**Hand-over after the visit: guide block for a packaging-machine builder**

The customer builds pushers and lifts for carton lines. Cardboard dust, chips, splashed water and knocks from jammed cartons wreck the guides he uses now. He wants a closed twin pillow block linear bearing: one block that bolts to the carriage and slides on a round shaft held only at its ends. Each carriage has two parallel shafts with one block on each.

**Given by the machine**
- Shaft: 2 in class L, 50.767 to 50.785 mm, hardened to 60 HRC, with 600 mm between supports. Strokes are 100 to 300 mm.
- Carriage: flat, with eight tapped 3/8 in holes in two rows 133.35 mm apart. In each row the outer pair is 209.55 mm apart and the inner pair 44.45 mm.
- Shaft axis 53.975 ± 0.08 mm from the carriage face.

**Targets for each block**
- Load, centred on the block: 18 kN towards or away from the carriage, or 6 kN sideways.
- Speed 0.5 m/s. Full load at full speed lasts half a minute at most, four times an hour; otherwise the carriage mostly stands.
- The drive pulls up to 200 mm above or below the shaft axis. It can give 2.5 kN per block, and the block must not bind.
- No more than 280 mm long, 170 mm wide and 115 mm high.
- No more than 7 kg, because one fitter lifts it overhead.
- Hall temperature 5 to 40 °C.
- Greased monthly with an ordinary grease gun.
- Worn running surfaces renewed in the customer's workshop, keeping the rest of the block.
- Room for a size and serial number that can be read on the machine.

We expect to sell about 300 a year. This is a middle-priced product: he will pay for long service, but not for a special.

**Design reasoning**

**What the load does to two bearings**

The 18 kN puts 9 kN on each bearing. The offset drive adds to one of them. I assume that the block breaks away at a tenth of its load, so the drive pulls 1.8 kN. With bearing centres 123.6 mm apart, this adds 1.8 × 200 / 123.6 = 2.9 kN, and the worse bearing carries 11.9 kN. I size for 12.5 kN on each, or 25 kN on the block.

The shaft also bends. At 25 kN in mid-span its moment between the bearings is 12.5 kN × 238 mm = 2,980 N m. With a stiffness EI of 67,600 N m², it slopes 2,980 × 0.062 / 67,600 = 2.7 mrad at each bearing, in opposite directions. A long rigid bore would run on its edges, so each bearing must tilt by itself.

**Plain sleeves instead of balls**

Ball bushings run more easily, but chips jam their return tracks and knocks dent the shaft. Plain bearings suit this dirt better. They need grease: at a dry friction of 0.2, 18 kN would take 3.6 kN to move, and the drive has 2.5.

The shaft could run directly in the housing's bore, with fewer pieces. Wear would then scrap the housing, and nothing could tilt. I use two loose sleeves with the outside size of a 2 × 3 × 4 in linear bearing, which allows catalogue seals and retaining rings.

**How far apart the sleeves sit**

With friction as bad as 0.25, the block binds when the drive's offset reaches the sleeve pitch divided by 0.5. Sleeves end to end have a pitch of 101.6 mm and bind at 203 mm, which leaves hardly any margin on 200. They also leave almost no room for grease. A 22 mm spacer moves the limit to 247 mm, and the block is 254 mm long.

**A sleeve that tilts but does not shuttle**

Each sleeve is aluminium 6061-T6 with a hard-anodised skin of 0.08 mm. Bronze at the same wall would add about 3 kg to the pair and break the 7 kg limit. The finished bore is 50.83 mm, giving 0.045 to 0.063 mm of play on the shaft.

Less its mouths and grease groove, one bore has about 4,550 mm² of projected face. So 12.5 kN gives a mean 2.75 MPa, and 1.37 MPa·m/s at 0.5 m/s. I take 1.4 as the limit.

Outside, only the middle 20 mm seats in the housing, at a mean 12,500 / (20 × 76) = 8 MPa. From there the sleeve tapers 0.25° to its ends. Sleeves and spacer share 0.6 mm of end float before coating. The skin lengthens each sleeve by 0.08 mm, which leaves 0.44. Each sleeve's 0.22 mm across its 73.7 mm end face allows 3.0 mrad of tilt, and the running play adds about 0.2. It adds no more because at 18 kN, with a mean moment of about 2,000 N m, the shaft bows 2,000 × 0.0966² / (8 × 67,600) = 0.035 mm inside each sleeve. A float of 0.4 mm would leave each sleeve 0.12 mm, and with the running play only 1.8 mrad against the slope of 2.0 at 18 kN. The price of the larger float is that the sleeves can also shuttle further. At 25 kN the bow alone takes up the tightest play.

The shaft drags each sleeve lengthwise with a tenth of its load. A dry seat holds about two tenths, a greased one much less. An O-ring near each end therefore keeps grease off the seat. The glands are 72 mm across in a 76.2 mm bore, which squeezes the 2.62 mm cord by 20%.

**Getting grease to the loaded side**

A nipple in the side wall feeds a channel round the spacer, and two 4 mm holes lead inwards. Because the channel runs all round, the spacer may lie at any angle. From the room round the shaft, a spiral groove makes two turns through each sleeve and is open at both ends. Its lead is 50.8 mm, so even the shortest stroke, 100 mm, wipes grease over the whole face.

At each end sits a bought wiper with its lip pointing outwards. It scrapes dirt off the shaft and lets old grease escape. Its steel case is pressed 0.1 mm tight into the bore.

**One closed section for the housing**

The shaft can pull away from the carriage as well as press towards it, so the housing closes all round. Its crown is concentric with the bore and 11.1 mm thick. Treated as a flat beam 62 mm wide, with one sleeve's load spread over 60 mm of length, it sees (12,500 × 62 / 8) / (60 × 11.1² / 6) = 79 MPa. The alloy yields at about 276. As the load comes and goes the stress swings by ±40, against about 97 in fatigue.

The flanges are 15.9 mm thick. Half the load acts 9.5 mm out from the body wall: 12,500 × 9.5 / (254 × 15.9² / 6) = 11 MPa. A shallow relief, 50.8 mm wide, leaves two lands for the base to seat on.

Cast iron in this shape would weigh about 13 kg. Aluminium 6061-T6 weighs 4.8 kg. Milling from solid starts with a 10.8 kg bar and cuts more than half away. A hollow extrusion gives the outline, the relief and a rough bore at once. Some 80 m a year is little for a die, but the same profile can also be sawn into single-sleeve blocks.

The extrusion asks for one constant section, with its edges above the base rounded. The bore is finished straight through without shoulders, so that both seats lie in line, and it is cut from the finished base to hold the axis height. Retaining rings in grooves do the work of shoulders. Black anodising protects the housing; the bore is cut 0.015 mm over size for it.

**Small pieces and bought parts**

The sleeves are turned from thick tube, coated, then honed. They are bored to 50.88 mm: the skin closes this to 50.80, and honing takes 0.03 mm, which leaves 0.065 mm of skin in the bore. Without this stock the bore would be at size before honing and over it afterwards. The spacer is turned from 3 × 1/4 in aluminium tube, whose own bore clears the shaft. A polyester label, 31 × 12 mm, is cut by laser and takes the size and serial number. Retaining rings, O-rings, wipers and the 1/4-28 nipple are bought.

**Order of assembly**

1. Fit two O-rings to each sleeve with a fluid that dries. Keep oil and grease off the seats.
2. Slide the spacer to the middle and push in one sleeve from each end.
3. Snap in the retaining rings and measure the end float.
4. Press in the wipers with a stepped driver that stops on the end face, which leaves them 1.2 mm deep.
5. Screw in the nipple and stick on the label.
6. Pass a gauge shaft through; it must slide and turn by hand.

**Check against the brief**

- Size: met, 254 × 152.4 × 103.2 mm against 280 × 170 × 115.
- Mass: met, about 6.3 kg against 7 (housing 4.8, sleeves 1.3, the rest 0.2).
- Load at speed: not shown. With 0.08 running friction the worse sleeve carries 11.3 kN, or a mean 1.24 MPa·m/s against my assumed 1.4. The bent shaft presses harder near the sleeves' ends; this must be worked out before release, and it and the wear life are to be tested.
- Sideways load: met. Eight bolts at 30 N m clamp about 126 kN, and friction of 0.15 holds 19 kN against 6. The same clamp holds the 18 kN pull.
- Shaft bending: met at 20 °C. At 18 kN the slope is 2.0 mrad, and the end float alone allows 3.0. The block is still to be tested at 5 °C on the thickest shaft, where the bow takes nearly all the running play. Longer spans carry less.
- Binding: met, 247 mm against 200.
- Drive force: to be tested. I expect 1.8 kN plus about 30 N for the wipers, against 2.5.
- Hall temperature: met, except that the bent shaft is still to be tested at 5 °C. There the running play shrinks by less than 0.01 mm of its 0.045, and at 40 °C the wipers' cases lose about 0.02 mm of their 0.1 mm press fit.
- Heat: to be tested. A full burst makes up to 18,000 × 0.08 × 0.5 = 720 W, which warms the block about 4 K in half a minute. Continuous full load would overheat it.
- Shaft, strokes and bolt pattern: met. The 10.3 mm holes clear the 3/8 in bolts. The longest stroke and the block take 554 of the 600 mm.
- Axis height: drawn at 53.975 mm; the tolerance is to be gauged on each housing. The sleeves' plays, inside and out, can take 0.06 of the 0.08 mm, so the housing must hold 0.02.
- Dirt, water and knocks: to be tested.
- Greasing: the nipple takes a standard coupler. Whether the grease lasts a month is to be tested.
- Renewal: met, except for the seals. Wipers and rings come out, then the sleeves. New wipers and O-rings are needed each time. Does the customer accept buying them with every pair of sleeves?
- Marking: met; the label has room for both numbers.
- Price: not costed; quotes are needed before release.

**Weak spots still open**

- Hard anodising is easy to buy, but softer than a plasma-grown oxide and will wear sooner. The wear test must decide between them.
- A tilted sleeve leans on one edge of its 20 mm seat, so the pressure there exceeds the mean. That peak is still to be calculated.
- A hard knock or the grease gun can still shift a sleeve against its ring. The ring and groove must be checked for that push.
- Washers under the bolt heads can be no wider than 17 mm between the body and the flange edge. Ordinary ones are 20.6 mm or wider; will the customer use 15.9 mm ones?

design.py (build123d, millimetres) builds the pieces and their assembly, and ends with product, the parts list, where each made piece names the folder of its shop programs. Its other words: bodies: what moves as one, the first standing still; joins: how the copies of a body hold; flexible: thin and springy; order: each copy with the way it comes from, and how far; stands: false if it is held, hung or bolted down; mounted: what a wall, door or bench holds; part_of: the larger machine; carries: the load of its use; yearly: how many are made in a year; spec: the ratings, loads, sizes and flows of such a product.

FILE: design.py
"""Closed twin pillow block with two ceramic-coated plain bearings for a 2 in shaft."""
from math import radians, tan

from build123d import *


INCH = 25.4

# Housing: the shaft runs along x, the mounting face is z = 0
LENGTH = 10 * INCH
BASE_W = 6 * INCH
FLANGE_T = 5 / 8 * INCH
BODY_W = 4.5 * INCH
SHOULDER_H = 3.625 * INCH
AXIS_H = 2.125 * INCH
CROWN_R = 49.2
EDGE_R = 1
RELIEF_W, RELIEF_H, RELIEF_ANGLE = 2 * INCH, 0.8, 30  # the base seats on the two lands beside it
SEAT_D = 3 * INCH  # housing bore for a 2 x 3 x 4 in linear bearing, once anodised
HOUSING_SKIN = 0.015  # half of it grows outward
BORE_D = SEAT_D + HOUSING_SKIN
LEAD_IN, LEAD_ANGLE = 1.2, 30  # guides the seal and the O-rings in; once more behind each ring groove
BOLT_D = 13 / 32 * INCH  # clears a 3/8 in bolt
BOLT_CHAMFER = 0.4
BOLT_ACROSS = 5.25 * INCH
BOLT_ALONG = (8.25 * INCH, 1.75 * INCH)
PORT_D, PORT_PITCH = INCH / 4, INCH / 28  # 1/4-28 grease port in the far wall
PORT_DEPTH, PORT_DRILL = 12, 5.5

# Sleeve: the size of a 2 x 3 x 4 in ball bushing
SLEEVE_L = 4 * INCH
SLEEVE_SKIN = 0.08
SLEEVE_PLAY = 0.06  # slip fit once coated
SLEEVE_D = SEAT_D - SLEEVE_PLAY - SLEEVE_SKIN
RUNNING_BORE = 50.83  # 2.0012 in, coated and honed, for a 2 in class L shaft
HONING = 0.03  # taken off the coated bore
SLEEVE_BORE = RUNNING_BORE + SLEEVE_SKIN - HONING  # drawn without the skin
SLEEVE_LAND, SLEEVE_TAPER = 20, 0.25  # it seats on its middle, and tilts with the bending shaft
SLEEVE_CHAMFER = 1
SLEEVE_END_D = SLEEVE_D - (SLEEVE_L - SLEEVE_LAND - 2 * SLEEVE_CHAMFER) * tan(radians(SLEEVE_TAPER))
MOUTH_L, MOUTH_ANGLE = 2.5, 20
SPIRAL_LEAD = SLEEVE_L / 2  # the grease groove, open at both ends of the bore
SPIRAL_DEPTH, SPIRAL_FLOOR, SPIRAL_ANGLE = 1.5, 2, 60

# O-rings AS568-149 and their glands: they keep the sleeve's seat dry, so that it grips while the shaft slides
O_RING_BORE, O_RING_CORD = 71.12, 2.62
GLAND_D, GLAND_W, GLAND_SPAN = 72, 3.6, 80

# Spacer: parts the sleeves, and passes the grease at whatever angle it lies
SPACER_L, SPACER_D, SPACER_BORE = 7 / 8 * INCH - 0.2, 75.6, 2.5 * INCH
SPACER_CHAMFER = 0.5
CHANNEL_D, CHANNEL_W, FEED_D = 71, 8, 4
SLEEVE_PITCH = SLEEVE_L + SPACER_L
END_FLOAT = 0.6  # of both sleeves and the spacer together; it is their room to tilt

# Retaining ring for a 3 in bore and its groove, ASME B18.27
RING_T, RING_BACK, RING_TIP = 2.77, 7.2, 3.6
RING_GAP, LUG_D, LUG_HOLE, LUG_INSET = 17, 10.6, 3.2, 0.5
GROOVE_D, GROOVE_W = 80.8, 3.05
GROOVE_X = SLEEVE_L + (SPACER_L + END_FLOAT - GROOVE_W) / 2 + RING_T

# Wiper seal, 2 x 3 x 3/8 in: a lip under a finger spring, both clamped in a steel case
SEAL_D = SEAT_D + 0.1  # 3.004 in, the standard press fit of a steel case
SEAL_W = 3 / 8 * INCH
SEAL_RECESS = 1.2  # set by a stepped driver that stops on the end face
CASE_T = 1
CASE_HOLE_R = 28
HEEL_R, HEEL_Z = SEAL_D / 2 - CASE_T, 4.6  # the lip's clamped rim
LIP_R, LIP_Z = 25, 7.2
FINGERS, FINGER_SLIT = 50, 0.3
FINGER_T = 0.1  # thin enough to spring back from the shaft
FINGER_ROOT_R, FINGER_TIP_R, FINGER_TIP_Z = 29.7, 25.9, 7.9

# Grease nipple, SAE J534, straight with a long shank
NIPPLE_THREAD_L, NIPPLE_AF, NIPPLE_HEX_H = 9.1, 5 / 16 * INCH, 2.4
NIPPLE_H, NIPPLE_HEAD_D, NIPPLE_NECK_D, NIPPLE_BORE = 8.4, 6.5, 4.8, 2

# Label
LABEL_L, LABEL_W, LABEL_R, LABEL_Z = 31, 12, 2, 47
LABEL_T = 0.2


def housing_section():
    """The extruded outline: flanges, body, shoulders, crown and the base's relief."""
    with BuildSketch() as section:
        Rectangle(BASE_W, FLANGE_T, align=(Align.CENTER, Align.MIN))
        Rectangle(BODY_W, SHOULDER_H, align=(Align.CENTER, Align.MIN))
        with Locations((0, AXIS_H)):
            Circle(CROWN_R)
        fillet(section.vertices().filter_by_position(Axis.Y, FLANGE_T - 1, SHOULDER_H + 1), EDGE_R)
        Trapezoid(RELIEF_W, RELIEF_H, RELIEF_ANGLE, align=(Align.CENTER, Align.MIN), mode=Mode.SUBTRACT)
    return section.sketch


def bolt_places():
    """Along one flange and back along the other."""
    row = sorted(side * along / 2 for along in BOLT_ALONG for side in (-1, 1))
    return [(side * x, side * BOLT_ACROSS / 2) for side in (1, -1) for x in row]


def on_axis(x):
    """A place on the shaft's axis, with its z toward the nearer end of the block."""
    return Location((x, 0, AXIS_H), (0, 90 if x > 0 else -90, 0))


def make_housing():
    with BuildPart() as housing:
        with BuildSketch(Plane.YZ):
            add(housing_section())
        extrude(amount=LENGTH / 2, both=True)
        with Locations(Plane.YZ.shift_origin((0, 0, AXIS_H))):
            Cylinder(BORE_D / 2, LENGTH, mode=Mode.SUBTRACT)
            with Locations(*[(0, 0, side * GROOVE_X) for side in (-1, 1)]):
                Cylinder(GROOVE_D / 2, GROOVE_W, mode=Mode.SUBTRACT)
        mouth_r = BORE_D / 2 + LEAD_IN * tan(radians(LEAD_ANGLE))
        with Locations(*[on_axis(side * x) for side in (-1, 1) for x in (LENGTH / 2, GROOVE_X - GROOVE_W / 2)]):
            Cone(BORE_D / 2, mouth_r, LEAD_IN, align=(Align.CENTER, Align.CENTER, Align.MAX), mode=Mode.SUBTRACT)
        for face in (Plane.XY.offset(FLANGE_T), Plane.XY.reverse()):
            with Locations(face), Locations(*bolt_places()):
                CounterSinkHole(BOLT_D / 2, BOLT_D / 2 + BOLT_CHAMFER, FLANGE_T, counter_sink_angle=90)
        with Locations(Plane((0, BODY_W / 2, AXIS_H), z_dir=(0, 1, 0))):
            CounterBoreHole(PORT_DRILL / 2, PORT_D / 2, PORT_DEPTH, BODY_W / 2)
    return housing.part


def make_sleeve():
    mouth_r = SLEEVE_BORE / 2 + MOUTH_L * tan(radians(MOUTH_ANGLE))
    end = SLEEVE_L / 2
    half = [(SLEEVE_D / 2, SLEEVE_LAND / 2), (SLEEVE_END_D / 2, end - SLEEVE_CHAMFER), (SLEEVE_END_D / 2 - SLEEVE_CHAMFER, end),
            (mouth_r, end), (SLEEVE_BORE / 2, end - MOUTH_L)]
    floor_r, flank = SLEEVE_BORE / 2 + SPIRAL_DEPTH, 2 * SPIRAL_DEPTH
    with BuildPart() as turn:
        with BuildSketch(Plane.XZ), Locations((floor_r - flank / 2, 0)):
            Trapezoid(SPIRAL_FLOOR + 2 * flank * tan(radians(SPIRAL_ANGLE / 2)), flank, 90 - SPIRAL_ANGLE / 2, rotation=-90)
        sweep(path=Edge.make_helix(SPIRAL_LEAD, SPIRAL_LEAD, floor_r), is_frenet=True)
    with BuildPart() as sleeve:
        with BuildSketch(Plane.XZ):
            Polygon(*half, *[(r, -z) for r, z in reversed(half)], align=None)
            with Locations((GLAND_D / 2, 0)), GridLocations(0, GLAND_SPAN, 1, 2):
                Rectangle(SLEEVE_D - GLAND_D, GLAND_W, align=(Align.MIN, Align.CENTER), mode=Mode.SUBTRACT)
        revolve(axis=Axis.Z)
        for n in (-2, -1, 0, 1):
            add(Pos(0, 0, n * SPIRAL_LEAD) * turn.part, mode=Mode.SUBTRACT)
    return sleeve.part


def make_o_ring():
    """Stretched onto its gland, before the housing squeezes it."""
    with BuildPart() as o_ring:
        Torus((GLAND_D + O_RING_CORD) / 2, O_RING_CORD / 2)
    return o_ring.part


def make_spacer():
    with BuildPart() as spacer:
        Cylinder(SPACER_D / 2, SPACER_L)
        Hole(SPACER_BORE / 2)
        chamfer(spacer.edges().filter_by(GeomType.CIRCLE), SPACER_CHAMFER)
        with BuildSketch(Plane.XZ), Locations((CHANNEL_D / 2, 0)):
            Rectangle(SPACER_D - CHANNEL_D, CHANNEL_W, align=(Align.MIN, Align.CENTER))
        revolve(axis=Axis.Z, mode=Mode.SUBTRACT)
        with Locations(Plane.XZ):
            Hole(FEED_D / 2)
    return spacer.part


def make_retaining_ring():
    """As it sits in its groove."""
    lug_x = (RING_GAP + LUG_D) / 2 - LUG_INSET
    lug_y = (((GROOVE_D - LUG_D) / 2 - LUG_INSET) ** 2 - lug_x ** 2) ** 0.5
    with BuildPart() as ring:
        with BuildSketch():
            Circle(GROOVE_D / 2)
            with Locations((0, (RING_BACK - RING_TIP) / 2)):
                Circle((GROOVE_D - RING_BACK - RING_TIP) / 2, mode=Mode.SUBTRACT)
            with Locations((-lug_x, lug_y), (lug_x, lug_y)):
                Circle(LUG_D / 2)
                Circle(LUG_HOLE / 2, mode=Mode.SUBTRACT)
            Rectangle(RING_GAP, GROOVE_D, align=(Align.CENTER, Align.MIN), mode=Mode.SUBTRACT)
        extrude(amount=RING_T / 2, both=True)
    return ring.part


def make_seal_case():
    """A cup that opens outward, with the clamping washer in it."""
    with BuildPart() as case:
        with BuildSketch(Plane.XZ) as section:
            with Locations((SEAL_D / 2, 0)):
                Rectangle(CASE_T, SEAL_W, align=(Align.MAX, Align.MIN))
                Rectangle(SEAL_D / 2 - CASE_HOLE_R, CASE_T, align=(Align.MAX, Align.MIN))
            with Locations((HEEL_R, HEEL_Z + FINGER_T)):
                Rectangle(HEEL_R - FINGER_ROOT_R, CASE_T, align=(Align.MAX, Align.MIN))
            fillet(section.vertices().group_by(Axis.X)[-1], CASE_T / 2)
        revolve(axis=Axis.Z)
    return case.part


def make_seal_lip():
    """Free, as it is before the shaft spreads it."""
    with BuildPart() as lip:
        with BuildSketch(Plane.XZ):
            Polygon((HEEL_R, CASE_T), (HEEL_R, HEEL_Z), (FINGER_ROOT_R, HEEL_Z), (FINGER_TIP_R, FINGER_TIP_Z),
                    (LIP_R, FINGER_TIP_Z), (LIP_R, LIP_Z), (CASE_HOLE_R + CASE_T, CASE_T), align=None)
        revolve(axis=Axis.Z)
    return lip.part


def make_seal_spring():
    seat = [(HEEL_R, HEEL_Z), (FINGER_ROOT_R, HEEL_Z), (FINGER_TIP_R, FINGER_TIP_Z)]
    with BuildPart() as spring:
        with BuildSketch(Plane.XZ):
            Polygon(*seat, *[(r, z + FINGER_T) for r, z in reversed(seat)], align=None)
        revolve(axis=Axis.Z)
        with BuildSketch():
            with PolarLocations(FINGER_ROOT_R, FINGERS):
                Rectangle(FINGER_ROOT_R - LIP_R, FINGER_SLIT, align=(Align.MAX, Align.CENTER))
        extrude(amount=SEAL_W, mode=Mode.SUBTRACT)
    return spring.part


def make_grease_nipple():
    # Its taper thread, which seals and locks it, is drawn plain, and its ball and spring are left out
    on_face = (Align.CENTER, Align.CENTER, Align.MIN)
    with BuildPart() as nipple:
        with BuildSketch():
            RegularPolygon(NIPPLE_AF / 2, 6, major_radius=False)
        extrude(amount=NIPPLE_HEX_H)
        Cylinder(NIPPLE_NECK_D / 2, NIPPLE_H - 1, align=on_face)
        with Locations((0, 0, NIPPLE_H - NIPPLE_NECK_D / 2)):
            Sphere(NIPPLE_HEAD_D / 2)
        split(bisect_by=Plane.XY.offset(NIPPLE_H), keep=Keep.BOTTOM)
        with Locations((0, 0, -NIPPLE_THREAD_L)):
            Cylinder(PORT_D / 2, NIPPLE_THREAD_L, align=on_face)
        Hole(NIPPLE_BORE / 2)
    return nipple.part


def make_label():
    with BuildPart() as label:
        with BuildSketch():
            RectangleRounded(LABEL_L, LABEL_W, LABEL_R)
        extrude(amount=LABEL_T)
    return label.part


if __name__ == "__main__":
    sleeve, o_ring, ring = make_sleeve(), make_o_ring(), make_retaining_ring()
    case, lip, spring = make_seal_case(), make_seal_lip(), make_seal_spring()
    seals = [on_axis(side * (LENGTH / 2 - SEAL_RECESS - SEAL_W)) for side in (-1, 1)]
    assembly = Compound(children=[
        Location((0, 0, 0)) * make_housing(),  # Housing-1
        *[on_axis(side * SLEEVE_PITCH / 2) * sleeve for side in (-1, 1)],  # Sleeve
        *[on_axis((side * SLEEVE_PITCH + end * GLAND_SPAN) / 2) * o_ring for side in (-1, 1) for end in (-1, 1)],  # O-ring
        on_axis(0) * make_spacer(),  # Spacer-1
        *[on_axis(side * GROOVE_X) * ring for side in (-1, 1)],  # Retaining ring
        *[place * case for place in seals],  # Seal case
        *[place * lip for place in seals],  # Seal lip
        *[place * spring for place in seals],  # Seal spring
        Location((0, BODY_W / 2, AXIS_H), (-90, 0, 0)) * make_grease_nipple(),  # Grease nipple-1
        Location((0, -BODY_W / 2, LABEL_Z), (90, 0, 0)) * make_label(),  # Label-1
    ])

SEAL = "wiper seal 2 x 3 x 3/8 in, steel case, NBR lip, stainless finger spring"
WORKING_LOAD = 25000  # from the carriage, borne by the shaft through both sleeves
BREAKAWAY = 0.1  # the shaft's drag, as a share of the load
ENDS = ((1, [-1, 0, 0]), (2, [1, 0, 0]))
product = {
    "name": "Closed twin pillow block linear bearing, 2 in",
    "yearly": 300,
    "part_of": "linear slide of a machine",
    "pieces": {
        "Housing": {"folder": "housing", "material": "aluminium 6061-T6", "finish": "black anodised"},
        "Sleeve": {"folder": "sleeve", "material": "aluminium 6061-T6", "finish": "#2c2c2a anodised"},
        "Spacer": {"folder": "spacer", "material": "aluminium 6061-T6", "finish": "aluminium"},
        "Label": {"folder": "label", "material": "PET", "finish": "#ddd8c4 plastic"},
        "Retaining ring": {"bought": "internal retaining ring (circlip) ASME B18.27 for a 3 in bore", "material": "spring steel",
                           "finish": "blackened steel", "flexible": True},
        "O-ring": {"bought": f"ORING {O_RING_BORE}x{O_RING_CORD}", "material": "rubber NBR", "finish": "black rubber"},
        "Seal case": {"bought": SEAL, "material": "steel DC01", "finish": "steel"},
        "Seal lip": {"bought": SEAL, "material": "rubber NBR", "finish": "black rubber"},
        "Seal spring": {"bought": SEAL, "material": "stainless spring steel 301", "finish": "polished stainless steel"},
        "Grease nipple": {"bought": "grease nipple 1/4-28 taper thread, straight, 11/16 in long, with ball check", "material": "steel", "finish": "zinc steel",
                          "threads": [{"male": True, "d": PORT_D, "pitch": PORT_PITCH, "from": [0, 0, 0], "to": [0, 0, -NIPPLE_THREAD_L]}]},
    },
    # The whole block slides and turns on the machine's shaft, which is no piece of it, so no joint is listed
    "bodies": {"block": ["Housing-1"]},
    "joins": [
        # The rings are closed with pliers and let go in their grooves
        *[[f"Retaining ring-{n}", "Housing-1", "snap"] for n in (1, 2)],
        *[[f"Seal case-{n}", "Housing-1", "press"] for n in (1, 2)],
        ["Label-1", "Housing-1", "glue"],  # self-adhesive
    ],
    "order": [
        *[{"group": f"bearing {n}", "steps": [
            {"put": [f"Sleeve-{n}"]},
            {"put": [f"O-ring-{2 * n - 1}"], "from": [-1, 0, 0], "travel": 20},
            {"put": [f"O-ring-{2 * n}"], "from": [1, 0, 0], "travel": 20}]} for n in (1, 2)],
        {"put": ["Housing-1"]},
        {"put": ["Spacer-1"], "from": [1, 0, 0], "travel": LENGTH / 2 + SPACER_L},
        *[{"put": [f"@bearing {n}"], "from": way, "travel": LENGTH / 2} for n, way in ENDS],
        *[{"put": [f"Retaining ring-{n}"], "from": way, "travel": 20} for n, way in ENDS],
        *[{"put": [f"Seal case-{n}", f"Seal lip-{n}", f"Seal spring-{n}"], "from": way, "travel": 20} for n, way in ENDS],
        {"put": ["Grease nipple-1"], "from": [0, 1, 0], "travel": 15},
        {"put": ["Label-1"], "from": [0, -1, 0], "travel": 10},
    ],
    "stands": False,
    "mounted": ["Housing-1"],  # bolted to the carriage
    # The shaft bears in the bores
    "carries": [{"on": ["Sleeve-1", "Sleeve-2"], "newtons": WORKING_LOAD, "way": [BREAKAWAY, 0, 1]}],
    "spec": {
        "size": [LENGTH, BASE_W, AXIS_H + CROWN_R],
        "grams": 6100,
        "mates": [["Sleeve-1", "round shaft 2 in"], ["Sleeve-2", "round shaft 2 in"],
                  ["Housing-1", f"holes {BOLT_ACROSS:g} x {BOLT_ALONG[0]:g}"], ["Grease nipple-1", "grease gun coupler SAE J534"]],
        # Grease runs through the spacer and along each spiral, and the surplus lifts the seals' lips
        "flows": [{"of": "grease", "in": [0, BODY_W / 2 + NIPPLE_H - 1, AXIS_H], "out": [side * GROOVE_X, CASE_HOLE_R - 1, AXIS_H],
                   "bore": NIPPLE_BORE} for side in (-1, 1)],
        "loads": [{"on": "Sleeve-1", "newtons": WORKING_LOAD / 2, "way": [0, 0, 1]},
                  {"on": "Sleeve-2", "newtons": WORKING_LOAD / 2, "way": [0, 0, 1]},
                  {"on": "Sleeve-2", "newtons": BREAKAWAY * WORKING_LOAD / 2, "way": [1, 0, 0]}],
    },
}
